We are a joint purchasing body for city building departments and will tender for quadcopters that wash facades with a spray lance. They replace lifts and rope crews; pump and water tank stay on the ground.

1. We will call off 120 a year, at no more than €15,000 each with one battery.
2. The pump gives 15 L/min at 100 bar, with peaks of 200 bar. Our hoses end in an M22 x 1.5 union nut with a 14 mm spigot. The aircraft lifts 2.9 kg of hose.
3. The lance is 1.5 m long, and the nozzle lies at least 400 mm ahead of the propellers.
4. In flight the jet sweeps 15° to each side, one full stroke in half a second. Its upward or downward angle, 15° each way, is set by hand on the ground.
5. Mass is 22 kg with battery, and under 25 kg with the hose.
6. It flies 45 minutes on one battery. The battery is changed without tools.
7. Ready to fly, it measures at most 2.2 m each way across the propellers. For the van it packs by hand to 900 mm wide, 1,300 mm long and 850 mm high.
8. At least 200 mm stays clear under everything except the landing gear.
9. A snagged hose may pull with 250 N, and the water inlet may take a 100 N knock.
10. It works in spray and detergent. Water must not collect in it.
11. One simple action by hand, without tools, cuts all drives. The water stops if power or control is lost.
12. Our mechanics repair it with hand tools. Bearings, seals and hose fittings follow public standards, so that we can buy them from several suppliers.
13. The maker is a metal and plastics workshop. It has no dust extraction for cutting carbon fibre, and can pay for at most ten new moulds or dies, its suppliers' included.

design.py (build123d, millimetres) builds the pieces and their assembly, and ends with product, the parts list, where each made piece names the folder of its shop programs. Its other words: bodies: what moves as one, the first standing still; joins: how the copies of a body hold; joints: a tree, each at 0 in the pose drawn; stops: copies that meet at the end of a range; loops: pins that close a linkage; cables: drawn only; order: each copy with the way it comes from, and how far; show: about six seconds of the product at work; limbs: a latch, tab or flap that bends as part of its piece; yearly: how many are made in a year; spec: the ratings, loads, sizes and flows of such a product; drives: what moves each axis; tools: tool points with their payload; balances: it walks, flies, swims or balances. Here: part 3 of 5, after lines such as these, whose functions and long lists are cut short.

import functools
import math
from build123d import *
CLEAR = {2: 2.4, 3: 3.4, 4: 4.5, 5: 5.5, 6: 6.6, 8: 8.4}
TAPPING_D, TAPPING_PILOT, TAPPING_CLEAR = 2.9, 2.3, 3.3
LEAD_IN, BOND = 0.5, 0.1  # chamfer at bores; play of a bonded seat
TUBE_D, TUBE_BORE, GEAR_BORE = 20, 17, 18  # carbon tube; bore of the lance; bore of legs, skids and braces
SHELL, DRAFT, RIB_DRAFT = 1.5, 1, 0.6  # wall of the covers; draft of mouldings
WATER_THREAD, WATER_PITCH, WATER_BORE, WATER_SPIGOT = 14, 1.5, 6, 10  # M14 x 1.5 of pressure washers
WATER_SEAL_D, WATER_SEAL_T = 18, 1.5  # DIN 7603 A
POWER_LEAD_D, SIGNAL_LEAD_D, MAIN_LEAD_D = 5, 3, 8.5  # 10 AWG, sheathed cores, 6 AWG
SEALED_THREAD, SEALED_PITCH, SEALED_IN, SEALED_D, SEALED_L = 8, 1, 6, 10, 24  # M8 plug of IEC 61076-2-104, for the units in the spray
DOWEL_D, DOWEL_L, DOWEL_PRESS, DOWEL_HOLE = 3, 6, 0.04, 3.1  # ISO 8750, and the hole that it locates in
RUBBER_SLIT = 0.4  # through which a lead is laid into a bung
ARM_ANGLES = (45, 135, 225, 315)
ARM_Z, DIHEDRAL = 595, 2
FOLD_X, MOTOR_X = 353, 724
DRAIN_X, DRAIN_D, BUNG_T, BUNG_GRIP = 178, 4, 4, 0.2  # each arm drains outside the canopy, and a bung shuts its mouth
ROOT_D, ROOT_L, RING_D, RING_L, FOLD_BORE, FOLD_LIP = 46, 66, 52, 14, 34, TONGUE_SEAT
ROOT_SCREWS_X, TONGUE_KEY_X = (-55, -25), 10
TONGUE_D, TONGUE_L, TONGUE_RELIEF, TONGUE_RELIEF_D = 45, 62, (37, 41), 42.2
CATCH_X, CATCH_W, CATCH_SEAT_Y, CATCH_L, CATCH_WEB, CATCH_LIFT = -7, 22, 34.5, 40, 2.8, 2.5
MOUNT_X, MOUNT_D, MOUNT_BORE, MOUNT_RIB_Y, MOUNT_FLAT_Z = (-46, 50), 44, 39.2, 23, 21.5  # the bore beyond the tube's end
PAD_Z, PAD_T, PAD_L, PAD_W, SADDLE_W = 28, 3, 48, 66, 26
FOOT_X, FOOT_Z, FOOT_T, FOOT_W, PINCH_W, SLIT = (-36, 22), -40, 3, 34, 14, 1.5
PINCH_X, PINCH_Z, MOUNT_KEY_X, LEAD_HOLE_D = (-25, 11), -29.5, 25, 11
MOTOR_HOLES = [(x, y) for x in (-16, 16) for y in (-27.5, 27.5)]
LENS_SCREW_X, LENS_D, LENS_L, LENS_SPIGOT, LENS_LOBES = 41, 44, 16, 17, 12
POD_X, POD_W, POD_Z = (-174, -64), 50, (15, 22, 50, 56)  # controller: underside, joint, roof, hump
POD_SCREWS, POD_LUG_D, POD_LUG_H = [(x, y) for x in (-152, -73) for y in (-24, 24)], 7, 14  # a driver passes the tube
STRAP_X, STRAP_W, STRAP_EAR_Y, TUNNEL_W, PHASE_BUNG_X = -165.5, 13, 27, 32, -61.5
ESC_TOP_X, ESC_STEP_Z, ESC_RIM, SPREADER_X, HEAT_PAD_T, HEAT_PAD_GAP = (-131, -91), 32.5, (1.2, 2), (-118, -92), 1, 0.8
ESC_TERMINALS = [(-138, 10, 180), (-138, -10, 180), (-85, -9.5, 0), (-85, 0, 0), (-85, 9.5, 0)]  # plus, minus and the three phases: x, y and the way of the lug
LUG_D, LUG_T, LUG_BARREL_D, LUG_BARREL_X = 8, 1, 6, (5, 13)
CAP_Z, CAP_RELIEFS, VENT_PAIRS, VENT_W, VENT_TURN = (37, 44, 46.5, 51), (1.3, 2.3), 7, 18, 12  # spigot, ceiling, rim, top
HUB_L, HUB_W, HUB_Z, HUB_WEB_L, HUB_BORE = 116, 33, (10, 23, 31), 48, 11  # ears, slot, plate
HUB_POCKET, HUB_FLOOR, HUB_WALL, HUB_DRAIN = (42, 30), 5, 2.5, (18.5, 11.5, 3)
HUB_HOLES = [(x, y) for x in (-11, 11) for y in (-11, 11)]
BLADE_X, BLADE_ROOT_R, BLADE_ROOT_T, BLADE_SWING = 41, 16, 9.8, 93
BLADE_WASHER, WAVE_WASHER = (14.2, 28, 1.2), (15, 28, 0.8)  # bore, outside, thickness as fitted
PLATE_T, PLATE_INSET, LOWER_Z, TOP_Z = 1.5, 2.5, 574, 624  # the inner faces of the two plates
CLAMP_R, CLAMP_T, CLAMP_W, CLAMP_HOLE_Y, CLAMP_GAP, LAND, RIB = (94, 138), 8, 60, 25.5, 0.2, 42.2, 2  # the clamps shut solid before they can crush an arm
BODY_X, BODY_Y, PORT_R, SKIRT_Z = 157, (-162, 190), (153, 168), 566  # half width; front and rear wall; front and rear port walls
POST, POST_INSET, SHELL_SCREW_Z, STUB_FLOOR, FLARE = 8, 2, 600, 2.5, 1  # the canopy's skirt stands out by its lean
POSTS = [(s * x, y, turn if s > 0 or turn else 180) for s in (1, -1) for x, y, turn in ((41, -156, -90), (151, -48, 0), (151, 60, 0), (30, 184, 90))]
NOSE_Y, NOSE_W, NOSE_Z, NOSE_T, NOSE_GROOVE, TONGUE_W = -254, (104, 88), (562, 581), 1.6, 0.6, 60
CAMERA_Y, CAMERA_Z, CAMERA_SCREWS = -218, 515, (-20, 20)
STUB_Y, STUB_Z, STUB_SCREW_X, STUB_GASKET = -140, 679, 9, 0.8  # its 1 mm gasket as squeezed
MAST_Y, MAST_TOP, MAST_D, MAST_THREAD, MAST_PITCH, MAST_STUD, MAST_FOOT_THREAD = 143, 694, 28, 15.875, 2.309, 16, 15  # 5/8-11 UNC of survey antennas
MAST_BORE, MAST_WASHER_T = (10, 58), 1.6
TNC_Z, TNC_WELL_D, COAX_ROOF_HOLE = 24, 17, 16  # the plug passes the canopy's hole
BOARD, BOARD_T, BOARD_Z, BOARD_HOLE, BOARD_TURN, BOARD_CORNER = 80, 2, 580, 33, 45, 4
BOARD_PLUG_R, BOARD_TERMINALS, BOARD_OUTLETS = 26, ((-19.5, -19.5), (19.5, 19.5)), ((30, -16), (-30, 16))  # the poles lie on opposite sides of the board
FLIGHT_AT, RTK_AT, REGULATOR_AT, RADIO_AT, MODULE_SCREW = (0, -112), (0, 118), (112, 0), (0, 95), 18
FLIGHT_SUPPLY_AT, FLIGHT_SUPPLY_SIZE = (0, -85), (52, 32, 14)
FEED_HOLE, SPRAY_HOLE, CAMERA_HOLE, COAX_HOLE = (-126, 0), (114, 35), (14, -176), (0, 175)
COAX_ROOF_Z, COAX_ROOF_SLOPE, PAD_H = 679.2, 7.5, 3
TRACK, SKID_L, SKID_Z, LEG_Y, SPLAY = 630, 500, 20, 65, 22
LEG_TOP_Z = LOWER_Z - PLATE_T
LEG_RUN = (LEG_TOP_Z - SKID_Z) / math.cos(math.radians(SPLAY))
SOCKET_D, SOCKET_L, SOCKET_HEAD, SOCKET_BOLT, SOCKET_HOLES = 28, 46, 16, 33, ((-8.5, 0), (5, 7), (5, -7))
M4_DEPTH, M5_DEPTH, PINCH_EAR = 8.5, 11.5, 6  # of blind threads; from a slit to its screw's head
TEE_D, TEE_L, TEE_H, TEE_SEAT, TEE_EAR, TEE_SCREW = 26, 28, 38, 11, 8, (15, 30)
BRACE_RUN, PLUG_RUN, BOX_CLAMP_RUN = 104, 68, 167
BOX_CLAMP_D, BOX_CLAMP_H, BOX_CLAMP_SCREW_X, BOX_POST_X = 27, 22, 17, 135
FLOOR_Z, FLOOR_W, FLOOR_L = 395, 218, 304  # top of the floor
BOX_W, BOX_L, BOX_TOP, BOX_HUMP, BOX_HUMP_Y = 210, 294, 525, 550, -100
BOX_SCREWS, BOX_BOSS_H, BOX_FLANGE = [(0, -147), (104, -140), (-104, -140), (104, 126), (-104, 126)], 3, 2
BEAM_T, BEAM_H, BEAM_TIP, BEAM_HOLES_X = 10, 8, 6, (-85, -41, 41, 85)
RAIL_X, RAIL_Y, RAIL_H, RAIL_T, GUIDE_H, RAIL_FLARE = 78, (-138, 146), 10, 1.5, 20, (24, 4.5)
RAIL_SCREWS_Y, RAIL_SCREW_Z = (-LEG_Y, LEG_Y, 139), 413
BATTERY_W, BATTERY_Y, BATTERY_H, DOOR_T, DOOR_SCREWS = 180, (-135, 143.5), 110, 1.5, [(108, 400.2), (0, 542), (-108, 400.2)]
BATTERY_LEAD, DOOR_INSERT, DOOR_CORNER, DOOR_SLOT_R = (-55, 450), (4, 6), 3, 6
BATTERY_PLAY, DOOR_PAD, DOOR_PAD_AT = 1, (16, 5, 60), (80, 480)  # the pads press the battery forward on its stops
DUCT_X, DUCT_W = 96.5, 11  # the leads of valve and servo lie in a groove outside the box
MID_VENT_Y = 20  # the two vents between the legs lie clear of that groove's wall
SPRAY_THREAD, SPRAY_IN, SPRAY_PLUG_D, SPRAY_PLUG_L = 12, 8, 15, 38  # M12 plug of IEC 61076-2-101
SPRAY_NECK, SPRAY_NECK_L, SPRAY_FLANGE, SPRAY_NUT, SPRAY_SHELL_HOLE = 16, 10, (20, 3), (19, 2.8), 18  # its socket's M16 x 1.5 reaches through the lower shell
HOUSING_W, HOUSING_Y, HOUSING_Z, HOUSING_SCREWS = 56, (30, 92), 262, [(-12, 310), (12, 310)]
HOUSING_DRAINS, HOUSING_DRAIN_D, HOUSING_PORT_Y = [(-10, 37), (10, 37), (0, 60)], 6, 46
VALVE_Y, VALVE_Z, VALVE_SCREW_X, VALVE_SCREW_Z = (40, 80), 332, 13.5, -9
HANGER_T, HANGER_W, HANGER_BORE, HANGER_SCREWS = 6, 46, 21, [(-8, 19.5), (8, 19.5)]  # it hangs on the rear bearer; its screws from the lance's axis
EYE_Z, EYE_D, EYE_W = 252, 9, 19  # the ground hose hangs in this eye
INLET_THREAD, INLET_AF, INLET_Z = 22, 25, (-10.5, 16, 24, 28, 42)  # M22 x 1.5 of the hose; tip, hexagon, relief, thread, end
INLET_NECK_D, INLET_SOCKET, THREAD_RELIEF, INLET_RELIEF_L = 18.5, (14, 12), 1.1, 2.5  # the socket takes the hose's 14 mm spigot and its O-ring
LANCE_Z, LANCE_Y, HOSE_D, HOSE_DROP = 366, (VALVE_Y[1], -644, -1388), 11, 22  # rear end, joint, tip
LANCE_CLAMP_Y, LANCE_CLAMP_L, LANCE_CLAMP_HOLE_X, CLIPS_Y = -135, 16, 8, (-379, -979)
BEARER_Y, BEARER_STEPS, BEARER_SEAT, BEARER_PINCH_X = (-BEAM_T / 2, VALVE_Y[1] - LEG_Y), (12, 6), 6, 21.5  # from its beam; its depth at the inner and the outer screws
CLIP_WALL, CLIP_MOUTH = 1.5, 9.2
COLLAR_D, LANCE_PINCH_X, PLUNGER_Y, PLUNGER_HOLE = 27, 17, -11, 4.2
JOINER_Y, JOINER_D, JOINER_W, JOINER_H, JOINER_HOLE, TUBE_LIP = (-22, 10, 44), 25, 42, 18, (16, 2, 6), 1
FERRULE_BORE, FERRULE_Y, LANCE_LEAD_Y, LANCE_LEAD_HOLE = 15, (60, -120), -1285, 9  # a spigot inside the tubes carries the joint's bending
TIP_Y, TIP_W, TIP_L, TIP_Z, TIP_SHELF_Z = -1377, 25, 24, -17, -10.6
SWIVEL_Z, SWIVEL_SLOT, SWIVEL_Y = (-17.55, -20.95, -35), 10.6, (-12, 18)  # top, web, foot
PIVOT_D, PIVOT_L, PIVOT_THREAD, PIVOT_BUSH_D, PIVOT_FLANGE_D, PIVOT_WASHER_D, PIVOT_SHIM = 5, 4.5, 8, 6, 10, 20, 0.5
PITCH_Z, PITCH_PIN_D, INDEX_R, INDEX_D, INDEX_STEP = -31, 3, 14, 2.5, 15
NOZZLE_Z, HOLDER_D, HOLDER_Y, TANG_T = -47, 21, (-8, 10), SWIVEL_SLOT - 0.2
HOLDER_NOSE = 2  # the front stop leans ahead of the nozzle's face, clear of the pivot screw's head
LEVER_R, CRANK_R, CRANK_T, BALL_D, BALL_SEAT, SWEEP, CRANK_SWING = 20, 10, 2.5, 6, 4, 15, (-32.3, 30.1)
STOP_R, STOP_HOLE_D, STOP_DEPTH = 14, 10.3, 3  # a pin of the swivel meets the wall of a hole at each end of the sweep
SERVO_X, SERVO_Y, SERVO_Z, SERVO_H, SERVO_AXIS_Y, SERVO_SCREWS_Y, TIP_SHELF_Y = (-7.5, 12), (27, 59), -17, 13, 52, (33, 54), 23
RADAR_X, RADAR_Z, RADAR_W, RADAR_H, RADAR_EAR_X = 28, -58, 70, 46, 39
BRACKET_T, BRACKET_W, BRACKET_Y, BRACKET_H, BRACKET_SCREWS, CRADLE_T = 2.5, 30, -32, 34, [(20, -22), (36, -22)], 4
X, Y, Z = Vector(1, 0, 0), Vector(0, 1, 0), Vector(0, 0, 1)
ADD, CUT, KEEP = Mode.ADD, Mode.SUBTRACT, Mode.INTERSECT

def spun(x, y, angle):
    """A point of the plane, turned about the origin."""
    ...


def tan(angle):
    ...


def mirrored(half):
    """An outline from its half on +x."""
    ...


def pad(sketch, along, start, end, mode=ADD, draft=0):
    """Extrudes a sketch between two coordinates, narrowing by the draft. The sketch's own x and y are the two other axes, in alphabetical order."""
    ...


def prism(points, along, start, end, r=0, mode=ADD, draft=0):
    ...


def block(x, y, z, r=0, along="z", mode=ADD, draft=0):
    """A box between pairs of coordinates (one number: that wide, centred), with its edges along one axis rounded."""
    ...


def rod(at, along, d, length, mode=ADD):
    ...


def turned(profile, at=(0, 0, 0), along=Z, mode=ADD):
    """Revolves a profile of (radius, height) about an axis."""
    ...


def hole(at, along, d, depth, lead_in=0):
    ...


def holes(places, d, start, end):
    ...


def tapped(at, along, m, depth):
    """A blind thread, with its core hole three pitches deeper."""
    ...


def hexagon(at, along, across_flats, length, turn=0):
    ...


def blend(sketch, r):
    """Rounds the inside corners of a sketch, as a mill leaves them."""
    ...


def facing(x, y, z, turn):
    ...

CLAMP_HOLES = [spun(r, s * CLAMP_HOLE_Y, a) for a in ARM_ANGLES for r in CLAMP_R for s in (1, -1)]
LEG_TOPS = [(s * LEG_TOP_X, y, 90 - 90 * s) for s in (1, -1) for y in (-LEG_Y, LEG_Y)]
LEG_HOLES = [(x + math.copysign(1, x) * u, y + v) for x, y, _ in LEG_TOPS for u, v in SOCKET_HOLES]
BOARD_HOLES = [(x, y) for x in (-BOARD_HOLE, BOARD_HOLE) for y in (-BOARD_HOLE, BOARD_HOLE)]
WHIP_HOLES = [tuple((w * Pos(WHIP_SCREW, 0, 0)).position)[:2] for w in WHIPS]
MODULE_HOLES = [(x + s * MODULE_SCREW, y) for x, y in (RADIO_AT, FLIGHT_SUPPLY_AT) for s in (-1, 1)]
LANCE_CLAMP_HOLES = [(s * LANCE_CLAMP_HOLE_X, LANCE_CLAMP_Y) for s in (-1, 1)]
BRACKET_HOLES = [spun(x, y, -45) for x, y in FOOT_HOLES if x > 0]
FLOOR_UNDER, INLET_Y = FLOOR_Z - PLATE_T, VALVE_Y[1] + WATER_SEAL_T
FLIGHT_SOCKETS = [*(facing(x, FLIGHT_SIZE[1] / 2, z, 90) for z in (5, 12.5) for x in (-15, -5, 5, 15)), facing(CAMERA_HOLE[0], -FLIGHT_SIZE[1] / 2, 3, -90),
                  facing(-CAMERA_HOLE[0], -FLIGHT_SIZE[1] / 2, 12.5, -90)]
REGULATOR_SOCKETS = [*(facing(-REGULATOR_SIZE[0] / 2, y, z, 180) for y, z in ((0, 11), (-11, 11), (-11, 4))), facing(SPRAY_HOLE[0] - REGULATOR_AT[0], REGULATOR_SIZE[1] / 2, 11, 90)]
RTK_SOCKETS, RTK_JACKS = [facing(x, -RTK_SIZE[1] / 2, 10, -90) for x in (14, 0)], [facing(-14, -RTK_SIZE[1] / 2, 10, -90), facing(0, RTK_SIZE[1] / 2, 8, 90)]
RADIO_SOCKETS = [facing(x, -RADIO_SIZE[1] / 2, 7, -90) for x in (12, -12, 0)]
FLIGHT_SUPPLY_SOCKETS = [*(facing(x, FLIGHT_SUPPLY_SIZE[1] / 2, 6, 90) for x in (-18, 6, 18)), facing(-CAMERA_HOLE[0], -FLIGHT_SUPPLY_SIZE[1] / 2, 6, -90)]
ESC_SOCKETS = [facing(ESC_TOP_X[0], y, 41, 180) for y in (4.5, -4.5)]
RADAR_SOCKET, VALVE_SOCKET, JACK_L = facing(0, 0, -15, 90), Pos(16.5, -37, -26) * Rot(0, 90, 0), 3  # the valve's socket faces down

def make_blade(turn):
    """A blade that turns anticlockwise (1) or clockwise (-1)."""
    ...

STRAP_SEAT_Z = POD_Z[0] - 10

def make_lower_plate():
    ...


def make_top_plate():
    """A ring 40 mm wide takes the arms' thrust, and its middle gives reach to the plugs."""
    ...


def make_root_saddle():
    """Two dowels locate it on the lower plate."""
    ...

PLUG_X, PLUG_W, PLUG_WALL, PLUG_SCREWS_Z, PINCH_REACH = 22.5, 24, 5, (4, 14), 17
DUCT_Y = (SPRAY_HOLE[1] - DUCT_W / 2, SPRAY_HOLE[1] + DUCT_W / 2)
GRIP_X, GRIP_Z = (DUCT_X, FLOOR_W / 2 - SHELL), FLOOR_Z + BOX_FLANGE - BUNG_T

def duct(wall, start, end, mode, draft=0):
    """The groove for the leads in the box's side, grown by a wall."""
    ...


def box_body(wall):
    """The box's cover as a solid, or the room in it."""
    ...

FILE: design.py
def beam_notches():
    with BuildPart() as notches:
        for y in (-LEG_Y, LEG_Y):
            block(FLOOR_W + 2, (y - BEAM_T / 2 - 0.5, y + BEAM_T / 2 + 0.5), (FLOOR_Z, FLOOR_Z + BEAM_H + 0.3), draft=DRAFT)
    return notches.part


def box_openings(side, reach):
    """The vents and screw holes of one side wall, from inside it to a distance from the middle."""
    inside = BOX_W / 2 - 6
    with BuildPart() as vents:
        for y, z in ((-101, (475, 505)), (-101, (427, 450)), *((s * MID_VENT_Y, (440, 475)) for s in (-1, 1))):
            block((side * inside, side * reach), (y - 2.5, y + 2.5), z, r=2, along="x")
        for y in RAIL_SCREWS_Y:
            rod((side * inside, y, RAIL_SCREW_Z), X * side, TAPPING_CLEAR, reach - inside)
    return vents.part


BATTERY_TOP, GUIDE_X = FLOOR_Z + RAIL_H + BATTERY_H + 2 * BATTERY_PLAY, BATTERY_W / 2 + BATTERY_PLAY


def box_ribs():
    """Ribs that hold the battery down and back, with ramps at the mouth, and the boss of the door's top screw"""
    within = box_body(SHELL / 2)
    with BuildPart() as ribs:
        for x in (-41, 41):
            block((x - 0.4, x + 0.4), (-BOX_L / 2 + 2, BOX_L / 2 - 4), (BATTERY_TOP, BOX_HUMP), draft=-RIB_DRAFT)
        prism([(BOX_L / 2 - 40, BATTERY_TOP), (BOX_L / 2, BATTERY_TOP), (BOX_L / 2, BATTERY_TOP + 14)], "x", -BOX_W / 2, BOX_W / 2, mode=CUT)
        for x in (-70, 70):
            block((x - 0.4, x + 0.4), (-BOX_L / 2, BATTERY_Y[0] - 0.8), (BATTERY_TOP - 36, BOX_TOP), draft=-RIB_DRAFT)
        block(8.6, (BOX_L / 2 - 9, BOX_L / 2 + 1), (DOOR_SCREWS[1][1] - 4.5, BOX_HUMP), draft=-DRAFT)
        block(BOX_W, (-BOX_L, BOX_L / 2), (FLOOR_Z, BOX_HUMP), mode=KEEP)
        add(within, mode=KEEP)
    return ribs.part


def make_box_cover():
    outside, room, ribs, notches, vents = box_body(0), box_body(SHELL), box_ribs(), beam_notches(), [box_openings(s, FLOOR_W) for s in (-1, 1)]
    half = BOX_W / 2
    with BuildPart() as cover:
        add(outside)
        block(FLOOR_W, (-FLOOR_L / 2, BOX_L / 2), (FLOOR_Z, FLOOR_Z + BOX_FLANGE), r=9)
        duct(SHELL, FLOOR_UNDER - 1, FLOOR_Z, ADD)  # lines the floor's notch
        block(GRIP_X, DUCT_Y, (FLOOR_UNDER - 1, FLOOR_Z + BOX_FLANGE), r=1, mode=CUT)  # the valve's plug passes it
        block((FLOOR_W / 2, FLOOR_W), BOX_L, (FLOOR_UNDER - 1, FLOOR_Z), mode=CUT)
        for s in (-1, 1):
            for y in (-112, -90, 96):
                block((s * (half - 6), s * (half + 1)), (y - 3.5, y + 3.5), (FLOOR_Z, BOX_TOP - 8), draft=DRAFT)
        for x, y in BOX_SCREWS:
            if x:
                block((x - math.copysign(7, x), x + math.copysign(4.5, x)), (y - 7, y + 7), (FLOOR_Z, FLOOR_Z + BOX_BOSS_H), r=3)
            else:
                block(24, (y - 4, y + 6), (FLOOR_Z, FLOOR_Z + BOX_BOSS_H), draft=DRAFT)
        for x, z in DOOR_SCREWS[::2]:
            block((x - math.copysign(7, x), x + math.copysign(4.6, x)), (BOX_L / 2 - 9, BOX_L / 2 + 1), (FLOOR_Z, z + 4.5), draft=DRAFT)
        block(2 * FLOOR_W, (BOX_L / 2, BOX_L), (FLOOR_Z, BOX_HUMP), mode=CUT)
        add(room, mode=CUT)
        add(ribs)
        holes(BOX_SCREWS, CLEAR[3], FLOOR_Z, FLOOR_Z + BOX_BOSS_H)
        for x, z in DOOR_SCREWS:
            hole((x, BOX_L / 2, z), -Y, DOOR_INSERT[0] + 1, DOOR_INSERT[1] + 1)
        add([notches, *vents], mode=CUT)
    return cover.part


def make_battery_rail(side):
    """The rail on +x (1) or -x (-1). It rests on beams and floor, and leads the battery in from the mouth"""
    (front, rear), (flare, spread), room = RAIL_Y, RAIL_FLARE, box_body(SHELL)
    top, outer = FLOOR_Z + RAIL_H, GUIDE_X + RAIL_T
    guide = [(GUIDE_X, front), (GUIDE_X, rear - flare), (GUIDE_X + spread, rear)]
    with BuildPart() as rail:
        prism([(RAIL_X, front), *((x + RAIL_T, y) for x, y in guide), (RAIL_X, rear)], "z", FLOOR_Z, top)
        prism([(rear - flare / 2, top), (rear, top - spread), (rear, top)], "x", RAIL_X, BOX_W / 2, mode=CUT)
        block((RAIL_X + RAIL_T, GUIDE_X), (front + RAIL_T, rear - flare / 2), (FLOOR_Z, FLOOR_Z + BEAM_H), mode=CUT)
        prism([*guide, *((x + RAIL_T, y) for x, y in reversed(guide))], "z", FLOOR_Z, FLOOR_Z + GUIDE_H)
        block((RAIL_X, outer), (front, BATTERY_Y[0] - 0.4), (top, FLOOR_Z + GUIDE_H))  # the battery's stop
        for y in RAIL_SCREWS_Y:
            start = GUIDE_X + spread * max(y + 3.5 - rear + flare, 0) / flare
            block((start, BOX_W / 2), (y - 3.5, y + 3.5), (RAIL_SCREW_Z - 3.5, RAIL_SCREW_Z + 3.5))
            hole((BOX_W / 2, y, RAIL_SCREW_Z), -X, TAPPING_PILOT, BOX_W / 2 - start)
        for y in (-LEG_Y, LEG_Y):
            block(BOX_W, (y - BEAM_T / 2 - 0.3, y + BEAM_T / 2 + 0.3), (FLOOR_Z, FLOOR_Z + BEAM_H), mode=CUT)
        add(room, mode=KEEP)
        if side < 0:
            mirror(about=Plane.YZ, mode=Mode.REPLACE)
    return rail.part


def make_spray_socket():
    """From the top of the lower plate."""
    with BuildPart() as socket:
        rod((0, 0, 0), Z, *SPRAY_FLANGE)
        rod((0, 0, 0), -Z, SPRAY_NECK, SPRAY_NECK_L)
        hole((0, 0, -SPRAY_NECK_L), Z, SPRAY_THREAD, SPRAY_IN)
    return socket.part


def make_spray_nut():
    with BuildPart() as nut:
        hexagon((0, 0, 0), Z, *SPRAY_NUT)
        hole((0, 0, 0), Z, SPRAY_NECK, SPRAY_NUT[1])
    return nut.part


def make_spray_plug():
    """From the mouth of its socket. Its coupling nut lies clear under the lower shell."""
    half = SPRAY_PLUG_D / 2
    with BuildPart() as plug:
        turned([(0, -SPRAY_PLUG_L), (4.5, -SPRAY_PLUG_L), (half - 0.5, 10 - SPRAY_PLUG_L), (half - 0.5, -12), (half - 1.5, -12), (half - 1.5, -11), (half, -11), (half, 0), (SPRAY_THREAD / 2, 0),
                (SPRAY_THREAD / 2, SPRAY_IN), (0, SPRAY_IN)])
    return plug.part


def make_lead_grip():
    """Opened over the leads of valve and servo, and pressed into the hole at the foot of the box's groove"""
    middle = sum(GRIP_X) / 2
    with BuildPart() as grip:
        block((GRIP_X[0] - BUNG_GRIP, GRIP_X[1] + BUNG_GRIP), DUCT_W + 2 * BUNG_GRIP, (0, BUNG_T), r=1 + BUNG_GRIP)
        block((middle - SIGNAL_LEAD_D / 2, middle + SIGNAL_LEAD_D / 2), 2 * SIGNAL_LEAD_D, (0, BUNG_T), r=1, mode=CUT)
        block((DUCT_X - 1, middle), RUBBER_SLIT, (0, BUNG_T), mode=CUT)
    return grip.part


DOOR_OUTLINE = mirrored([(DOOR_SCREWS[0][0] + 6, FLOOR_Z), (DOOR_SCREWS[0][0] + 6, FLOOR_Z + 12), (BOX_W / 2, FLOOR_Z + 24), (BOX_W / 2 - 2, BOX_TOP + 6), (BOX_W / 2 - 11, BOX_HUMP)])
DOOR_SLOT = (BATTERY_LEAD[0] - 12, BATTERY_LEAD[0] + 12), (FLOOR_Z - 10, BATTERY_LEAD[1] + 8)  # for the battery's leads


def make_box_door():
    with BuildPart() as door:
        prism(DOOR_OUTLINE, "y", 0, DOOR_T, r=DOOR_CORNER)
        block(DOOR_SLOT[0], (0, DOOR_T), DOOR_SLOT[1], r=DOOR_SLOT_R, along="y", mode=CUT)
        for x, z in DOOR_SCREWS:
            hole((x, 0, z), Y, CLEAR[4], DOOR_T)
    return door.part


def make_door_trim():
    """Rubber channel on the edge of the door's slot"""
    (left, right), (low, high) = DOOR_SLOT
    with BuildPart() as trim:
        block((left - 3, right + 3), (-1, DOOR_T + 1), (low, high + 3), r=DOOR_SLOT_R + 3, along="y")
        block((left + 1.5, right - 1.5), (-1, DOOR_T + 1), (low, high - 1.5), r=DOOR_SLOT_R - 1.5, along="y", mode=CUT)
        block(2 * BOX_W, (-1, DOOR_T + 1), (low, FLOOR_Z + 4), mode=CUT)
        with BuildSketch() as sheet:
            Rectangle(2 * BOX_W, 4 * BOX_HUMP)
            with Locations(((left + right) / 2, (low + high) / 2)):
                RectangleRounded(right - left, high - low, DOOR_SLOT_R, mode=CUT)
        pad(sheet.sketch, "y", 0, DOOR_T, CUT)
    return trim.part


def make_door_pad():
    with BuildPart() as foam:
        block(DOOR_PAD[0], (-DOOR_PAD[1], 0), DOOR_PAD[2])
    return foam.part


def make_battery():
    with BuildPart() as battery:
        block(BATTERY_W, BATTERY_Y, (0, BATTERY_H), r=4, along="y")
        chamfer(battery.edges().group_by(Axis.Y)[0], 3)
        block(70, (BATTERY_Y[1] - 18, BATTERY_Y[1]), (BATTERY_H - 40, BATTERY_H - 18), r=8, along="y", mode=CUT)  # grip
    return battery.part


def make_valve_housing():
    front, rear = HOUSING_Y
    with BuildPart() as housing:
        for wall, mode in ((0, ADD), (SHELL, CUT)):
            half = HOUSING_W / 2 - wall
            with BuildSketch() as outline:
                Polygon(*mirrored([(half - 8 + wall / 2, HOUSING_Z + wall), (half, HOUSING_Z + 14 + wall / 2), (half, FLOOR_UNDER)]), align=None)
                fillet(outline.vertices().filter_by_position(Axis.Y, 0, VALVE_Z), 5 - wall)
            pad(outline.sketch, "y", front + wall, rear - wall, mode)
            if not wall:
                chamfer([e for e in housing.edges() if e.center().Z < FLOOR_UNDER - 1 and abs(e.center().Y - (front + rear) / 2) > 20], 1)
        for x, z in HOUSING_SCREWS:  # bosses that bear on the hanger
            rod((x, rear, z), -Y, 7, rear - VALVE_Y[1] - HANGER_T)
            hole((x, rear, z), -Y, CLEAR[3], rear - VALVE_Y[1] - HANGER_T)
        block(22, HOUSING_Y, (VALVE_Z - 11, FLOOR_UNDER + 20), r=10, along="y", mode=CUT)  # open above, so that it comes off with lance, hose and leads in place
        block((HOUSING_W / 2 - 4, HOUSING_W / 2), (HOUSING_PORT_Y - 6, HOUSING_PORT_Y + 6), (FLOOR_UNDER - 26, FLOOR_UNDER + 10), r=5, along="x", mode=CUT)
        block(HOUSING_W, (LEG_Y - BEAM_T / 2 - 0.5, LEG_Y + BEAM_T / 2 + 0.5), (LANCE_Z + PINCH_EAR - 1, FLOOR_UNDER), mode=CUT)  # for the rear bearer
        block(EYE_W + 3, (VALVE_Y[1] - 1.5, VALVE_Y[1] + HANGER_T + 1.5), (HOUSING_Z, HOUSING_Z + SHELL), r=1, mode=CUT)  # for the hanger's eye, and the rear drain
        holes(HOUSING_DRAINS, HOUSING_DRAIN_D, HOUSING_Z, HOUSING_Z + SHELL)
        with BuildSketch() as vents:
            for k, length in zip(range(-2, 3), (18, 30, 36, 30, 18)):
                with Locations((sum(HOUSING_Y) / 2 + 6 * k, 298 - 2.5 * k)):
                    SlotOverall(length, 2.6, rotation=50)
        pad(vents.sketch, "x", -HOUSING_W, HOUSING_W, CUT)
    return housing.part


HANGER_OUTLINE = mirrored([(EYE_W / 2, EYE_Z), (EYE_W / 2, HOUSING_Z + 20), (HANGER_W / 2, VALVE_Z + VALVE_SCREW_Z - 8), (HANGER_W / 2, LANCE_Z - 10), (COLLAR_D / 2, FLOOR_UNDER - 1)])
HANGER_HOLES = [*((x, LANCE_Z + z) for x, z in HANGER_SCREWS), *((s * VALVE_SCREW_X, VALVE_Z + VALVE_SCREW_Z) for s in (-1, 1))]


def make_valve_hanger():
    """It carries the valve and stops the lance's recoil. The ground hose's grip is clipped in its eye, so that the inlet takes no pull."""
    web = VALVE_Y[1]
    with BuildPart() as hanger:
        prism(HANGER_OUTLINE, "y", web, web + HANGER_T)
        rod((0, web, EYE_Z), Y, EYE_W, HANGER_T)
        hole((0, web, EYE_Z), Y, EYE_D, HANGER_T)
        hole((0, web, VALVE_Z), Y, HANGER_BORE, HANGER_T)
        for x, z in HANGER_HOLES:
            hole((x, web, z), Y, CLEAR[4], HANGER_T)
        for x, z in HOUSING_SCREWS:
            hole((x, web, z), Y, 3, HANGER_T)
    return hanger.part


def make_valve():
    """From the middle of its inlet face."""
    length, (x, y, z) = VALVE_Y[1] - VALVE_Y[0], VALVE_SOCKET.position
    with BuildPart() as valve:
        block(36, (-length, 0), (-14, 15), r=2, along="y")
        turned([(0, 0), (8, 0), (8, 18), (16, 18), (16, 54), (6, 54), (6, 60), (0, 60)], (0, -length / 2, 0), -Z)
        block((x - 12, x + 6), (y - 6, y + 12), (z, z + SEALED_IN + 2), r=5)
        hole((x, y, z), Z, SEALED_THREAD, SEALED_IN)
        hole((0, 0, 0), -Y, WATER_BORE, length)
        hole((0, 0, 0), -Y, WATER_THREAD, WATER_SPIGOT)
        hole((0, -length, 0), Y, WATER_THREAD, WATER_SPIGOT)
        for s in (-1, 1):
            hole((s * VALVE_SCREW_X, 0, VALVE_SCREW_Z), -Y, 4, 9)
    return valve.part


def make_inlet():
    """From the face that bears on its sealing ring."""
    tip, hex_from, hex_to, thread_from, end = INLET_Z
    small, large = WATER_THREAD / 2, INLET_THREAD / 2
    with BuildPart() as inlet:
        turned([(0, tip), (small - 1, tip), (small, tip + 1), (small, -INLET_RELIEF_L), (small - THREAD_RELIEF, -INLET_RELIEF_L), (small - THREAD_RELIEF, 0), (INLET_NECK_D / 2, 0),
                (INLET_NECK_D / 2, hex_from), (large - THREAD_RELIEF, hex_to), (large - THREAD_RELIEF, thread_from), (large, thread_from), (large, end - 1), (large - 1, end), (0, end)])
        hexagon((0, 0, hex_from), Z, INLET_AF, hex_to - hex_from)
        hole((0, 0, tip), Z, WATER_BORE, end - tip)
        hole((0, 0, end), -Z, *INLET_SOCKET, LEAD_IN)
    return inlet.part


def make_hose_end():
    with BuildPart() as end:
        turned([(0, -WATER_SPIGOT), (WATER_THREAD / 2, -WATER_SPIGOT), (WATER_THREAD / 2, 0), (6.5, 7), (6.5, 34), (5.8, 36), (0, 36)])
        hexagon((0, 0, 0), Z, 17, 7)
        hole((0, 0, 36), -Z, WATER_BORE, 36 + WATER_SPIGOT)
    return end.part


QUICK_PLUG = [(0, -18), (5, -18), (5.8, -17), (5.8, -10.2), (5.3, -10), (5.3, -8), (5.8, -7.8), (5.8, 1)]  # 1/4 inch quick plug, from the coupler's mouth
COUPLER_L, HOSE_PLUG_L = 35, 32


def make_hose_plug():
    """It leaves its coupler by hand, so that the hose comes off with the front lance"""
    with BuildPart() as plug:
        turned([*QUICK_PLUG, (6.5, 3), (6.5, HOSE_PLUG_L - 2), (5.8, HOSE_PLUG_L), (0, HOSE_PLUG_L)])
        hole((0, 0, HOSE_PLUG_L), -Z, WATER_BORE, 2 * HOSE_PLUG_L)
    return plug.part


# ================================================================ lance
BEARER_TOP, BEARER_PINCH_Y, BEARER_THREAD = FLOOR_UNDER - LANCE_Z, sum(BEARER_Y) / 2, 7


def make_lance_bearer():
    """From the lance's axis, under its beam. Bolted to the beam through the floor, it clamps the lance and carries its bending out to the legs"""
    top, ring, ear = BEARER_TOP, COLLAR_D / 2, BEARER_PINCH_X + 4
    boss = [(-ring, 0), (0, 0), (0, -PINCH_EAR), (ear, -PINCH_EAR), (ear, top / 2), (ring, top), (-ring, top)]
    seats = [(x + s * BEARER_SEAT, top - depth) for x, depth in zip(BEAM_HOLES_X[2:], BEARER_STEPS) for s in (-1, 1)]
    wings = mirrored([(ear, PINCH_EAR), *seats, (seats[-1][0], top)])
    with BuildPart() as bearer:
        for outlines, span in (([boss], BEARER_Y), ([boss, wings], (-BEAM_T / 2, BEAM_T / 2))):
            with BuildSketch() as section:
                Circle(ring)
                for outline in outlines:
                    Polygon(*outline, align=None)
                blend(section, 3.2)
            pad(section.sketch, "y", *span)
        hole((0, BEARER_Y[1], 0), -Y, TUBE_D, BEARER_Y[1] - BEARER_Y[0], LEAD_IN)
        turned([(0, 0), (TUBE_D / 2 + LEAD_IN, 0), (TUBE_D / 2, LEAD_IN), (0, LEAD_IN)], (0, BEARER_Y[0], 0), Y, CUT)
        block((5, ear + 5), BEARER_Y, SLIT, mode=CUT)
        hole((BEARER_PINCH_X, BEARER_PINCH_Y, 0), -Z, CLEAR[3], 10)
        tapped((BEARER_PINCH_X, BEARER_PINCH_Y, 0), Z, 3, BEARER_THREAD + 1)
        holes([(x, 0) for x in BEAM_HOLES_X], CLEAR[4], 0, top)
        for x, z in HANGER_SCREWS:
            tapped((x, BEARER_Y[1], z), -Y, 4, M4_DEPTH + 1)
    return bearer.part


def make_lance_clamp():
    """It steadies the lance at the box's front edge."""
    top = FLOOR_UNDER - LANCE_Z
    with BuildPart() as clamp:
        with BuildSketch() as section:
            Circle(COLLAR_D / 2)
            Polygon((-COLLAR_D / 2, 0), (0, 0), (0, -PINCH_EAR), (LANCE_PINCH_X + 4, -PINCH_EAR), (LANCE_PINCH_X + 4, PINCH_EAR + 1), (COLLAR_D / 2, PINCH_EAR + 1),
                    (COLLAR_D / 2, top), (-COLLAR_D / 2, top), align=None)
            blend(section, 3.2)
        pad(section.sketch, "y", -LANCE_CLAMP_L / 2, LANCE_CLAMP_L / 2)
        hole((0, -LANCE_CLAMP_L / 2, 0), Y, TUBE_D, LANCE_CLAMP_L, LEAD_IN)
        block((5, 25), LANCE_CLAMP_L, SLIT, mode=CUT)
        hole((LANCE_PINCH_X, 0, 0), -Z, CLEAR[3], 10)
        hole((LANCE_PINCH_X, 0, 0), Z, 3, 10)
        for s in (-1, 1):
            tapped((s * LANCE_CLAMP_HOLE_X, 0, top), -Z, 4, M4_DEPTH)
    return clamp.part


def make_lance_joiner():
    """Bonded on the rear tube. The front tube slides in to the lip, and the plunger alone keeps and clocks it."""
    (front, step, rear), (x, y, d) = JOINER_Y, JOINER_HOLE
    with BuildPart() as joiner:
        with BuildSketch() as section:
            Circle(JOINER_D / 2)
            RectangleRounded(JOINER_W, JOINER_H, 2)
            blend(section, 5.2)
        pad(section.sketch, "y", front, step)
        rod((0, step, 0), Y, JOINER_D - 1, rear - step)
        hole((0, front, 0), Y, TUBE_BORE + 0.5, rear - front)
        hole((0, front, 0), Y, TUBE_D + BOND, -TUBE_LIP - front, LEAD_IN)
        hole((0, rear, 0), -Y, TUBE_D + BOND, rear, LEAD_IN)
        holes([(-x, y), (x, y)], d, -JOINER_D / 2, JOINER_D / 2)
        hole((0, PLUNGER_Y, 0), -X, 6, JOINER_W)
    return joiner.part


LANCE_PLUG_L = (10, 14)  # in the ferrule, and beyond it


def make_lance_plug():
    """Plug and socket of the servo's lead, from the ferrule's front end"""
    inside, beyond = LANCE_PLUG_L
    with BuildPart() as plug:
        rod((0, 0, 0), -Z, FERRULE_BORE - BOND, inside)
        turned([(0, 0), (6, 0), (6, beyond - 5), (3, beyond), (0, beyond)])
    return plug.part


def make_plunger():
    with BuildPart() as plunger:
        turned([(0, -13), (2, -13), (2, -10.5), (3, -10.5), (3, 0), (4.5, 0), (4.5, 3), (3, 3), (3, 11), (4.5, 13), (4.5, 16), (0, 16)])
    return plunger.part


def make_hose_clip():
    """The hose snaps in from below, between flared lips."""
    bore, mouth = HOSE_D + 0.2, CLIP_MOUTH / 2
    lips = [(mouth, -HOSE_DROP), (mouth, -HOSE_DROP - 4), (mouth + 2.5, -HOSE_DROP - 9)]
    with BuildPart() as clip:
        with BuildSketch() as section:
            Circle(TEE_D / 2)
            with Locations((0, -HOSE_DROP)):
                Circle(bore / 2 + CLIP_WALL)
            Polygon(*mirrored([(2.5, -HOSE_DROP), (2.5, 0), (5, 0), (5, PINCH_REACH + 4)]), align=None)
            Polygon(*mirrored([(lips[2][0] + CLIP_WALL, lips[2][1]), (mouth + CLIP_WALL - 2, -HOSE_DROP)]), align=None)
            blend(section, 1)
        pad(section.sketch, "y", -7, 7)
        hole((0, -7, 0), Y, TUBE_D, 14, LEAD_IN)
        hole((0, -7, -HOSE_DROP), Y, bore, 14)
        block(SLIT, 14, (0, 25), mode=CUT)
        prism(mirrored(lips[::-1]), "y", -7, 7, mode=CUT)
        hole((-5, 0, PINCH_REACH), X, CLEAR[3], 10)
    return clip.part


def make_tip_clamp():
    """The tube stops at a lip, and the pivot screw's tip clocks it."""
    half, plate = TIP_W / 2, SERVO_X[0]
    with BuildPart() as clamp:
        rod((0, -TIP_L / 2, 0), Y, TIP_W, TIP_L)
        block(TIP_W, TIP_L, (TIP_Z, 0))
        with BuildSketch() as shelf:
            Polygon((-half, 0), (half, 0), (half, TIP_SHELF_Y), (plate, TIP_SHELF_Y), (plate, SERVO_Y[1]), (-half, SERVO_Y[1]), align=None)
            blend(shelf, 3.2)
        pad(shelf.sketch, "z", TIP_Z, TIP_SHELF_Z)
        block((-half, plate), (TIP_SHELF_Y, SERVO_Y[1]), (SERVO_Z - SERVO_H / 2, TIP_SHELF_Z))
        hole((0, TIP_L / 2, 0), -Y, TUBE_D + BOND, TIP_L - TUBE_LIP)
        hole((0, -TIP_L / 2, 0), Y, TUBE_BORE, TIP_L)
        hole((0, 0, 0), -Z, 4, -TIP_Z)
        hole((0, spun(STOP_R, 0, SWEEP)[0], TIP_Z), Z, STOP_HOLE_D, STOP_DEPTH)
        for y in SERVO_SCREWS_Y:
            hole((-half, y, SERVO_Z), X, CLEAR[2], plate + half)
    return clamp.part


def make_swivel():
    top, web, foot = SWIVEL_Z
    front, rear = SWIVEL_Y
    half = TIP_W / 2 - 0.5
    with BuildPart() as swivel:
        prism([(front, top), (front, foot + 5), (front + 6, foot), (4, foot), (rear, foot + 1), (rear, top)], "x", -half, half)
        block(SWIVEL_SLOT, SWIVEL_Y, (foot, web), mode=CUT)
        with BuildSketch() as lever:
            Polygon((0, front), (half, front), (half, -4), (LEVER_R, -4), (LEVER_R, 4), (half, 4), (half, rear), (0, rear), align=None)
            with Locations((LEVER_R, 0)):
                Circle(4)
            blend(lever, 3.2)
        pad(lever.sketch, "z", web, top)
        hole((0, 0, top), -Z, PIVOT_BUSH_D, top - web)
        hole((LEVER_R, 0, top), -Z, 2, top - web)
        hole((0, STOP_R, top), -Z, DOWEL_D, top - web)
        hole((half, 0, PITCH_Z), -X, PITCH_PIN_D, TIP_W)
        hole((half, INDEX_R, PITCH_Z), -X, INDEX_D + 0.1, TIP_W)
    return swivel.part


def make_nozzle_holder():
    """From the pitch axis. Its two top corners meet the swivel at the ends of its range."""
    front, rear = HOLDER_Y
    half, axis, room = TANG_T / 2, NOZZLE_Z - PITCH_Z, SWIVEL_Z[1] - PITCH_Z
    tip, reach = front - HOLDER_NOSE, INDEX_R + 3
    nose, tail = (room / math.cos(math.radians(INDEX_STEP)) - abs(y) * tan(INDEX_STEP) for y in (tip, reach))
    with BuildPart() as holder:
        with BuildSketch() as section:
            with Locations((0, axis)):
                Circle(HOLDER_D / 2)
                Polygon(*mirrored([spun(HOLDER_D / 2, 0, 27), (7, HOLDER_D / 2 - 1)]), align=None)
                Polygon(*mirrored([(7, HOLDER_D / 2 - 1), (7, HOLDER_D)]), align=None, mode=CUT)
        pad(section.sketch, "y", front, rear)
        block(2 * half, HOLDER_Y, (axis, 0))
        with BuildSketch() as tang:
            Polygon((front, -5.9), (reach, -5.9), (reach, tail), (tip + 2.9, tail), (tip + 0.5, nose - 0.15), (tip, nose), (front, 0), align=None)
            fillet([tang.vertices().sort_by_distance(corner)[0] for corner in ((tip + 2.9, tail), (front, 0))], 5.2)
        pad(tang.sketch, "x", -half, half)
        hole((0, front, axis), Y, WATER_THREAD, rear - front)
        hole((half, 0, 0), -X, PITCH_PIN_D + 0.1, SWIVEL_SLOT)
        for k in (-1, 0, 1):
            hole((half, *spun(INDEX_R, 0, k * INDEX_STEP)), -X, INDEX_D + 0.1, SWIVEL_SLOT)
    return holder.part


def make_pivot_screw():
    """From the underside of the tip clamp."""
    with BuildPart() as screw:
        turned([(0, PIVOT_THREAD), (2, PIVOT_THREAD), (2, 0), (PIVOT_D / 2 - 0.02, 0), (PIVOT_D / 2 - 0.02, -PIVOT_L), (4, -PIVOT_L), (4, -PIVOT_L - 1.6), (0, -PIVOT_L - 1.6)])
    return screw.part


def make_ring_pin():
    with BuildPart() as pin:
        turned([(0, -17), (2, -17), (2, -TIP_W / 2 + 0.5), (INDEX_D / 2, -TIP_W / 2 + 0.5), (INDEX_D / 2, 17), (0.7, 18), (0, 18)], along=X)
        with Locations((-24, 0, 0)):
            Torus(9, 0.6)
    return pin.part


def make_coupler():
    with BuildPart() as coupler:
        turned([(0, -WATER_SPIGOT), (WATER_THREAD / 2, -WATER_SPIGOT), (WATER_THREAD / 2, 0), (8, 8), (8, 12), (11.5, 13), (11.5, 17), (10.8, 18), (10.8, 26), (11.5, 27), (11.5, 32), (9, 33), (9, COUPLER_L), (0, COUPLER_L)])
        hexagon((0, 0, 0), Z, 19, 8)
        hole((0, 0, 0), -Z, WATER_BORE, WATER_SPIGOT)
        hole((0, 0, COUPLER_L), -Z, 11.7, 18)  # 1/4 inch quick plug
        turned([(5, 25), (7, 25), (7, 27), (5, 27)])  # its ring of balls
        hole((0, 0, 0), Z, 10.9, COUPLER_L)
    return coupler.part


def make_nozzle():
    """From the mouth of the coupler."""
    with BuildPart() as nozzle:
        turned([*QUICK_PLUG, (8, 1), (11, 6), (0, 6)])
        with BuildSketch() as cap:
            RegularPolygon(14.5, 6, rotation=30)
            with PolarLocations(19.5, 6):
                Circle(8, mode=CUT)
        pad(cap.sketch, "z", 6, 15)
        hole((0, 0, -18), Z, 5, 28)
        hole((0, 0, 0), Z, 1.5, 15)
        hole((0, 0, 15), -Z, 8, 2)
    return nozzle.part


def make_servo_case():
    back, front = SERVO_X
    with BuildPart() as case:
        block(SERVO_X, SERVO_Y, (SERVO_Z - SERVO_H / 2, SERVO_Z + SERVO_H / 2), r=1.5, along="x")
        rod((front, SERVO_AXIS_Y, SERVO_Z), X, 9, 1)
        hole((front + 1, SERVO_AXIS_Y, SERVO_Z), -X, 5.05, 6)
        for y in SERVO_SCREWS_Y:
            hole((back, y, SERVO_Z), X, 2, 6)
    return case.part


def make_servo_crank():
    """From the servo's axis."""
    face = LEVER_R - BALL_SEAT
    with BuildPart() as crank:
        rod((face, 0, 0), -X, 5, face - SERVO_X[1] + 4.9)
        with BuildSketch() as arm:
            SlotCenterPoint((0, CRANK_R / 2), (0, CRANK_R), 7)
        pad(arm.sketch, "x", face - CRANK_T, face)
        hole((face, 0, CRANK_R), -X, 2, CRANK_T)
    return crank.part


LEVER_BALL = Vector(LEVER_R, 0, SWIVEL_Z[0] + BALL_SEAT)
CRANK_BALL = Vector(LEVER_R, SERVO_AXIS_Y, SERVO_Z + CRANK_R)


def make_link_ball():
    with BuildPart() as ball:
        Sphere(BALL_D / 2)
        rod((0, 0, -BALL_SEAT), Z, 3.6, BALL_SEAT + 3)
        hole((0, 0, -BALL_SEAT), Z, 2.1, BALL_SEAT + 3)
    return ball.part


def make_link():
    run = CRANK_BALL - LEVER_BALL
    with BuildPart() as link:
        rod(LEVER_BALL + run.normalized() * 3.5, run, 2.6, run.length - 7)
        for centre, way in ((LEVER_BALL, Z), (CRANK_BALL, X)):
            rod(centre - way * 1.5, way, 8.6, 3)
            with Locations(centre):
                Sphere(BALL_D / 2 + 0.03, mode=CUT)
    return link.part


# ================================================================ standard parts
HEADS = {"cap": {2: (3.8, 2), 3: (5.5, 3), 4: (7, 4), 6: (10, 6), 8: (13, 8)}, "button": {3: (5.7, 1.65), 4: (7.6, 2.2), 5: (9.5, 2.75)}, "pan": {TAPPING_D: (5.5, 2.4)}, "thumb": {4: (10, 8)}}
KEYS = {2: 1.5, 3: 2, 4: 2.5, 5: 3, 6: 5, 8: 6}

@functools.cache
def make_screw(head, m, length):
    d, high = HEADS[head][m]
    crown = [(d / 2, high * 0.9), (d * 0.45, high)] if head in ("cap", "thumb") else [(d / 2, high * 0.15), (d * 0.44, high * 0.5), (d * 0.28, high)]
    with BuildPart() as screw:
        turned([(0, -length), (m * 0.39, -length), (m / 2, -length + m * 0.12), (m / 2, 0), (d / 2, 0), *crown, (0, high)])
        if head != "thumb":
            with BuildSketch(Plane.XY.offset(high)):
                RegularPolygon(KEYS.get(m, 1.8) / 2, 6, major_radius=False)
            extrude(amount=-high * 0.55, mode=CUT)
    return screw.part


def make_lock_nut(m=3):
    flats, hexagon_h, collar_d, high = {3: (5.5, 2.4, 5, 4), 5: (8, 4.7, 7.5, 6.2)}[m]
    with BuildPart() as nut:
        hexagon((0, 0, 0), Z, flats, hexagon_h)
        rod((0, 0, 0), Z, collar_d, high)
        hole((0, 0, 0), Z, m, high)
    return nut.part


def make_ring(bore, outside, length):
    with BuildPart() as ring:
        rod((0, 0, 0), Z, outside, length)
        hole((0, 0, 0), Z, bore, length)
    return ring.part


def make_spacer(m, length):
    with BuildPart() as spacer:
        hexagon((0, 0, 0), Z, 5.5, length)
        hole((0, 0, 0), Z, m, length)
    return spacer.part


def make_grommet(bore, panel_hole, panel, squeeze=0):
    """From the middle of its panel; a sealing one is thicker in the neck than its hole."""
    neck, lip, half = panel_hole / 2 + squeeze, panel_hole / 2 + 1.5, panel / 2
    with BuildPart() as grommet:
        turned([(bore / 2, -half - 1.5), (lip - 1, -half - 1.5), (lip, -half), (neck, -half), (neck, half), (lip, half), (lip - 1, half + 1.5), (bore / 2, half + 1.5)])
    return grommet.part


def make_insert(m, length):
    with BuildPart() as insert:
        rod((0, 0, 0), -Z, m + 1, length)
        hole((0, 0, 0), -Z, m, length)
    return insert.part


def make_dowel(d, length):
    with BuildPart() as dowel:
        rod((0, 0, 0), Z, d, length)
        chamfer(dowel.edges().filter_by(GeomType.CIRCLE), d / 10)
    return dowel.part


# ================================================================ places
def at(point, out, x_dir=None):
    """The place of a screw or a round part: its z points along out."""
    return Plane(Vector(point), x_dir=x_dir, z_dir=Vector(out)).location


def point(place, *xyz):
    return [round(v, 3) for v in (place * Pos(*xyz)).position]


def way(place, *xyz):
    return [round(v, 6) for v in (place * Pos(*xyz)).position - place.position]


WORLD = Location()
ARMS = [Rot(0, 0, a) * Pos(0, 0, ARM_Z) * Rot(0, -DIHEDRAL, 0) for a in ARM_ANGLES]
FOLDS = [arm * Pos(FOLD_X, 0, 0) for arm in ARMS]
PODS = [arm * Pos(MOTOR_X, 0, 0) for arm in ARMS]
MOTORS = [pod * Pos(0, 0, PAD_Z) for pod in PODS]
HUBS = [motor * Pos(0, 0, CAP_Z[3]) * Rot(0, 0, 90) for motor in MOTORS]
BLADES = [hub * Rot(0, 0, a) * Pos(BLADE_X, 0, HUB_Z[0] + BLADE_WASHER[2] + BLADE_ROOT_T / 2) for hub in HUBS for a in (0, 180)]
CLAMPS = [Rot(0, 0, a) * Pos(r, 0, 0) for a in ARM_ANGLES for r in CLAMP_R]
POST_PLACES = [facing(x, y, LOWER_Z, turn) for x, y, turn in POSTS]
RADAR = PODS[3] * Pos(0, 0, FOOT_Z) * Rot(0, 0, 45)
LEGS = [facing(x, y, LEG_TOP_Z, turn) * Rot(0, -SPLAY, 0) for x, y, turn in LEG_TOPS]
SKID_TEES = [leg * Pos(0, 0, -LEG_RUN) for leg in LEGS]
BRACE_TEES = [leg * Pos(0, 0, -BRACE_RUN) * Rot(side, 0, 0) for leg, side in zip(LEGS, (-90, 90, 90, -90))]
BOX_CLAMPS = [leg * Pos(0, 0, -BOX_CLAMP_RUN) for leg in LEGS]
PLUG = LEGS[3] * Pos(0, 0, -PLUG_RUN)
BOARD_AT = facing(0, 0, BOARD_Z, BOARD_TURN)
CAMERA = Pos(0, CAMERA_Y, CAMERA_Z)
JOINER, TIP = Pos(0, LANCE_Y[1], LANCE_Z), Pos(0, TIP_Y, LANCE_Z)
COUPLER = TIP * at((0, HOLDER_Y[0] - WATER_SEAL_T, NOZZLE_Z), -Y, Z)
VALVE_PORTS = [at((0, VALVE_Y[0], VALVE_Z), -Y, Z), at((0, VALVE_Y[1], VALVE_Z), Y)]
HOLDER_PORTS = [TIP * at((0, HOLDER_Y[0], NOZZLE_Z), -Y, Z), TIP * at((0, HOLDER_Y[1], NOZZLE_Z), Y, Z)]
HOSE_COUPLER = VALVE_PORTS[0] * Pos(0, 0, WATER_SEAL_T)
BEARERS = [facing(0, -LEG_Y, LANCE_Z, 180), facing(0, LEG_Y, LANCE_Z, 0)]
LUGS = [pod * facing(x, y, ESC_STEP_Z, turn) for pod in PODS for x, y, turn in ESC_TERMINALS]
COAX_JACK, SPRAY_SOCKET = at((*COAX_HOLE, MAST_TOP + TNC_Z), -Z), Pos(*SPRAY_HOLE, LOWER_Z)
PLATE_GROMMETS = [Pos(*CAMERA_HOLE, LOWER_Z - PLATE_T / 2), Pos(*COAX_HOLE, TOP_Z + PLATE_T / 2)]
TERMINALS = [BOARD_AT * Pos(x, y, BOARD_T) for x, y in BOARD_TERMINALS]
FLIGHT, RTK, REGULATOR = (Pos(x, y, LOWER_Z + PAD_H) for x, y in (FLIGHT_AT, RTK_AT, REGULATOR_AT))
RADIO, VALVE, RADAR_FACE = Pos(*RADIO_AT, TOP_Z + PLATE_T), Pos(0, VALVE_Y[1], VALVE_Z), RADAR * Pos(RADAR_X, BRACKET_Y - CRADLE_T, RADAR_Z)
FLIGHT_SUPPLY = Pos(*FLIGHT_SUPPLY_AT, TOP_Z + PLATE_T)
SOCKETS = {unit: [place * socket for socket in sockets] for unit, place, sockets in (
    ("Flight controller-1", FLIGHT, FLIGHT_SOCKETS), ("RTK unit-1", RTK, RTK_SOCKETS), ("Regulator-1", REGULATOR, REGULATOR_SOCKETS), ("Radio-1", RADIO, RADIO_SOCKETS),
    ("Flight regulator-1", FLIGHT_SUPPLY, FLIGHT_SUPPLY_SOCKETS), *((f"Controller-{i + 1}", pod, ESC_SOCKETS) for i, pod in enumerate(PODS)))}
SEALED_SOCKETS = [VALVE * VALVE_SOCKET, RADAR_FACE * RADAR_SOCKET]
LEAD_PLUGS = [(unit, socket) for unit, sockets in SOCKETS.items() for socket in sockets]
LEG_L, BRACE_L = LEG_RUN - SOCKET_HEAD - TEE_SEAT, 2 * (LEG_Y - TEE_SEAT)
FRONT_LANCE_Y, FERRULE_L, FERRULE_TIP = LANCE_Y[1] - TUBE_LIP, FERRULE_Y[0] - FERRULE_Y[1], JOINER * at((0, FERRULE_Y[1], 0), -Y, X)
FRONT_LANCE_L = FRONT_LANCE_Y - LANCE_Y[2]
REAR_LANCE_HOLES = [(LANCE_Y[0] - HOUSING_PORT_Y, X, LANCE_LEAD_HOLE)]
FRONT_LANCE_HOLES = [(-TUBE_LIP - PLUNGER_Y, -X, PLUNGER_HOLE), (FRONT_LANCE_Y - LANCE_LEAD_Y, -Y, LANCE_LEAD_HOLE), (FRONT_LANCE_Y - TIP_Y, -Y, PLUNGER_HOLE)]

# name: standard, head, thread, length, places. Every screw in a metal thread goes in with thread locker.
FASTENERS = {
    "Saddle screw": ("ISO7380", "button", 4, 10, [at((x, y, LEG_TOP_Z), -Z) for x, y in CLAMP_HOLES]),
    "Root screw": ("ISO4762", "cap", 4, 35, [at((x, y, TOP_Z + PLATE_T), Z) for x, y in CLAMP_HOLES]),
    "Post foot screw": ("ISO7380", "button", 3, 16, [at((x, y, SKIRT_Z), -Z) for x, y, _ in POSTS]),
    "Post head screw": ("ISO7380", "button", 3, 8, [at((x, y, TOP_Z + PLATE_T), Z) for x, y, _ in POSTS]),
    "Canopy screw": ("ISO7380", "button", 3, 8, [p * at((POST / 2 + POST_INSET + FLARE - (SHELL_SCREW_Z - SKIRT_Z - 3) * tan(DRAFT), 0, SHELL_SCREW_Z - LOWER_Z), X) for p in POST_PLACES]),
    "Socket screw": ("ISO7380", "button", 4, 8, [at((x, y, LOWER_Z), Z) for x, y in LEG_HOLES]),
    "Board screw": ("ISO7380", "button", 3, 16, [at((*spun(*p, BOARD_TURN), LEG_TOP_Z), -Z) for p in BOARD_HOLES]),
    "Module screw": ("ISO7380", "button", 3, 8, [at((x, y, TOP_Z), -Z) for x, y in MODULE_HOLES]),
    "Antenna socket screw": ("ISO7380", "button", 3, 5, [at((x, y, LEG_TOP_Z), -Z) for x, y in WHIP_HOLES]),
    "Mast screw": ("ISO4762", "cap", 6, 16, [at((0, MAST_Y, TOP_Z - MAST_WASHER_T), -Z)]),
    "Stub screw": ("ISO7380", "button", 3, 8, [at((s * STUB_SCREW_X, STUB_Y, STUB_Z - STUB_FLOOR), -Z) for s in (-1, 1)]),
    "Nose screw": ("ISO7380", "button", 3, 16, [at((0, CAMERA_Y + y, NOSE_Z[1] - 2), Z) for y in CAMERA_SCREWS]),
    "Fold root screw": ("ISO7380", "button", 3, 4, [f * at((x, 0, s * ROOT_D / 2), Z * s) for f in FOLDS for s in (1, -1) for x in ROOT_SCREWS_X]),
    "Tongue key screw": ("ISO7380", "button", 3, 4, [f * at((TONGUE_KEY_X, 0, -TONGUE_D / 2), -Z) for f in FOLDS]),
    "Catch screw": ("ISO7380", "button", 4, 14, [f * at((CATCH_X, CATCH_SEAT_Y, 0), Y) for f in FOLDS]),
    "Mount screw": ("ISO4762", "cap", 4, 14, [p * at((x, -PINCH_W / 2, PINCH_Z), -Y) for p in PODS for x in PINCH_X]),
    "Mount key screw": ("ISO7380", "button", 3, 5, [p * at((MOUNT_KEY_X, s * MOUNT_RIB_Y, 0), Y * s) for p in PODS for s in (1, -1)]),
    "Motor screw": ("ISO4762", "cap", 4, 10, [p * at((x, y, PAD_Z - PAD_T), -Z) for p in PODS for x, y in MOTOR_HOLES]),
    "Lens screw": ("ISO7380", "button", 3, 6, [p * at((LENS_SCREW_X, s * MOUNT_RIB_Y, 0), Y * s) for p in PODS for s in (1, -1)]),
    "Hub screw": ("ISO4762", "cap", 4, 12, [h * at((x, y, HUB_FLOOR), Z) for h in HUBS for x, y in HUB_HOLES]),
    "Blade screw": ("ISO4762", "cap", 8, 20, [h * at((s * BLADE_X, 0, HUB_Z[2]), Z) for h in HUBS for s in (1, -1)]),
    "Cover screw": ("ISO7380", "button", 3, 10, [p * at((x, y, POD_Z[1] - 3), -Z) for p in PODS for x, y in POD_SCREWS]),
    "Lug screw": ("ISO7380", "button", 4, 6, [lug * Pos(0, 0, LUG_T) for lug in LUGS]),
    "Strap screw": ("TAPPING", "pan", TAPPING_D, 13, [p * at((STRAP_X, s * STRAP_EAR_Y, STRAP_SEAT_Z), -Z) for p in PODS for s in (1, -1)]),
    "Bracket screw": ("ISO7380", "button", 3, 6, [RADAR * at((x, y, -BRACKET_T), -Z) for x, y in BRACKET_HOLES]),
    "Cradle screw": ("TAPPING", "pan", TAPPING_D, 9.5, [RADAR * at((x, BRACKET_Y + BRACKET_T, z), Y) for x, z in BRACKET_SCREWS]),
    "Radar screw": ("TAPPING", "pan", TAPPING_D, 9.5, [RADAR * at((RADAR_X + s * RADAR_EAR_X, BRACKET_Y - CRADLE_T - 3, RADAR_Z), -Y) for s in (1, -1)]),
    "Leg bolt": ("ISO7380", "button", 3, 35, [leg * at((0, s * SOCKET_D / 2, -SOCKET_BOLT), Y * s) for leg, s in zip(LEGS, (-1, 1, 1, -1))]),
    "Tee screw": ("TAPPING", "pan", TAPPING_D, 16, [t * at((TEE_EAR, s * TEE_SCREW[0], TEE_SCREW[1]), X) for t in SKID_TEES + BRACE_TEES for s in (1, -1)]),
    "Box clamp screw": ("ISO4762", "cap", 4, 12, [c * at((BOX_CLAMP_SCREW_X, -PINCH_EAR, 0), -Y) for c in BOX_CLAMPS]),
    "Beam screw": ("ISO7380", "button", 5, 16, [at((math.copysign(BOX_POST_X, x), y, FLOOR_Z), -Z) for x, y, _ in LEG_TOPS]),
    "Inner bearer screw": ("ISO7380", "button", 4, 20, [b * at((x, 0, BEARER_TOP - BEARER_STEPS[0]), -Z) for b in BEARERS for x in BEAM_HOLES_X[1:3]]),
    "Outer bearer screw": ("ISO7380", "button", 4, 14, [b * at((x, 0, BEARER_TOP - BEARER_STEPS[1]), -Z) for b in BEARERS for x in BEAM_HOLES_X[::3]]),
    "Rail screw": ("TAPPING", "pan", TAPPING_D, 9.5, [at((s * (BOX_W / 2 - (RAIL_SCREW_Z - FLOOR_Z - 3) * tan(DRAFT)), y, RAIL_SCREW_Z), X * s) for s in (1, -1) for y in RAIL_SCREWS_Y]),
    "Box screw": ("ISO4762", "cap", 3, 10, [at((x, y, FLOOR_Z + BOX_BOSS_H), Z) for x, y in BOX_SCREWS]),
    "Holder pinch screw": ("ISO7380", "button", 3, 16, [PLUG * at((5, PINCH_REACH, 0), X)]),
    "Plug screw": ("ISO7380", "button", 3, 10, [PLUG * at((PLUG_X, -PLUG_W / 2 - PLUG_WALL, z), -Y) for z in PLUG_SCREWS_Z]),
    "Hanger screw": ("ISO7380", "button", 4, 14, [at((x, VALVE_Y[1] + HANGER_T, z), Y) for x, z in HANGER_HOLES[:2]]),
    "Valve screw": ("ISO7380", "button", 4, 14, [at((x, VALVE_Y[1] + HANGER_T, z), Y) for x, z in HANGER_HOLES[2:]]),
    "Housing screw": ("ISO7380", "button", 3, 12, [at((x, HOUSING_Y[1], z), Y) for x, z in HOUSING_SCREWS]),
    "Lance clamp screw": ("ISO7380", "button", 4, 8, [at((x, y, FLOOR_Z), Z) for x, y in LANCE_CLAMP_HOLES]),
    "Lance pinch screw": ("ISO4762", "cap", 3, 12, [at((LANCE_PINCH_X, LANCE_CLAMP_Y, LANCE_Z - PINCH_EAR), -Z), *(b * at((BEARER_PINCH_X, BEARER_PINCH_Y, -PINCH_EAR), -Z) for b in BEARERS)]),
    "Clip screw": ("ISO7380", "button", 3, 16, [at((5, y, LANCE_Z + PINCH_REACH), X) for y in CLIPS_Y]),
    "Servo screw": ("ISO4762", "cap", 2, 10, [TIP * at((-TIP_W / 2, y, SERVO_Z), -X) for y in SERVO_SCREWS_Y]),
    "Ball screw": ("ISO4762", "cap", 2, 10, [TIP * at(LEVER_BALL + Z * 3, Z), TIP * at(CRANK_BALL + X * 3, X)]),
}


def screws(name):
    _, head, m, length, places = FASTENERS[name]
    return [place * make_screw(head, m, length) for place in places]


def copies(piece, places, offset=WORLD):
    return [place * offset * piece for place in places]


if __name__ == "__main__":
    blade = {turn: make_blade(turn) for turn in (1, -1)}
    assembly = Compound(children=[
        Pos(0, 0, LOWER_Z) * make_lower_plate(),  # Lower plate-1
        Pos(0, 0, TOP_Z) * make_top_plate(),  # Top plate-1
        *copies(make_root_saddle(), CLAMPS, Pos(0, 0, LOWER_Z)),  # Root saddle
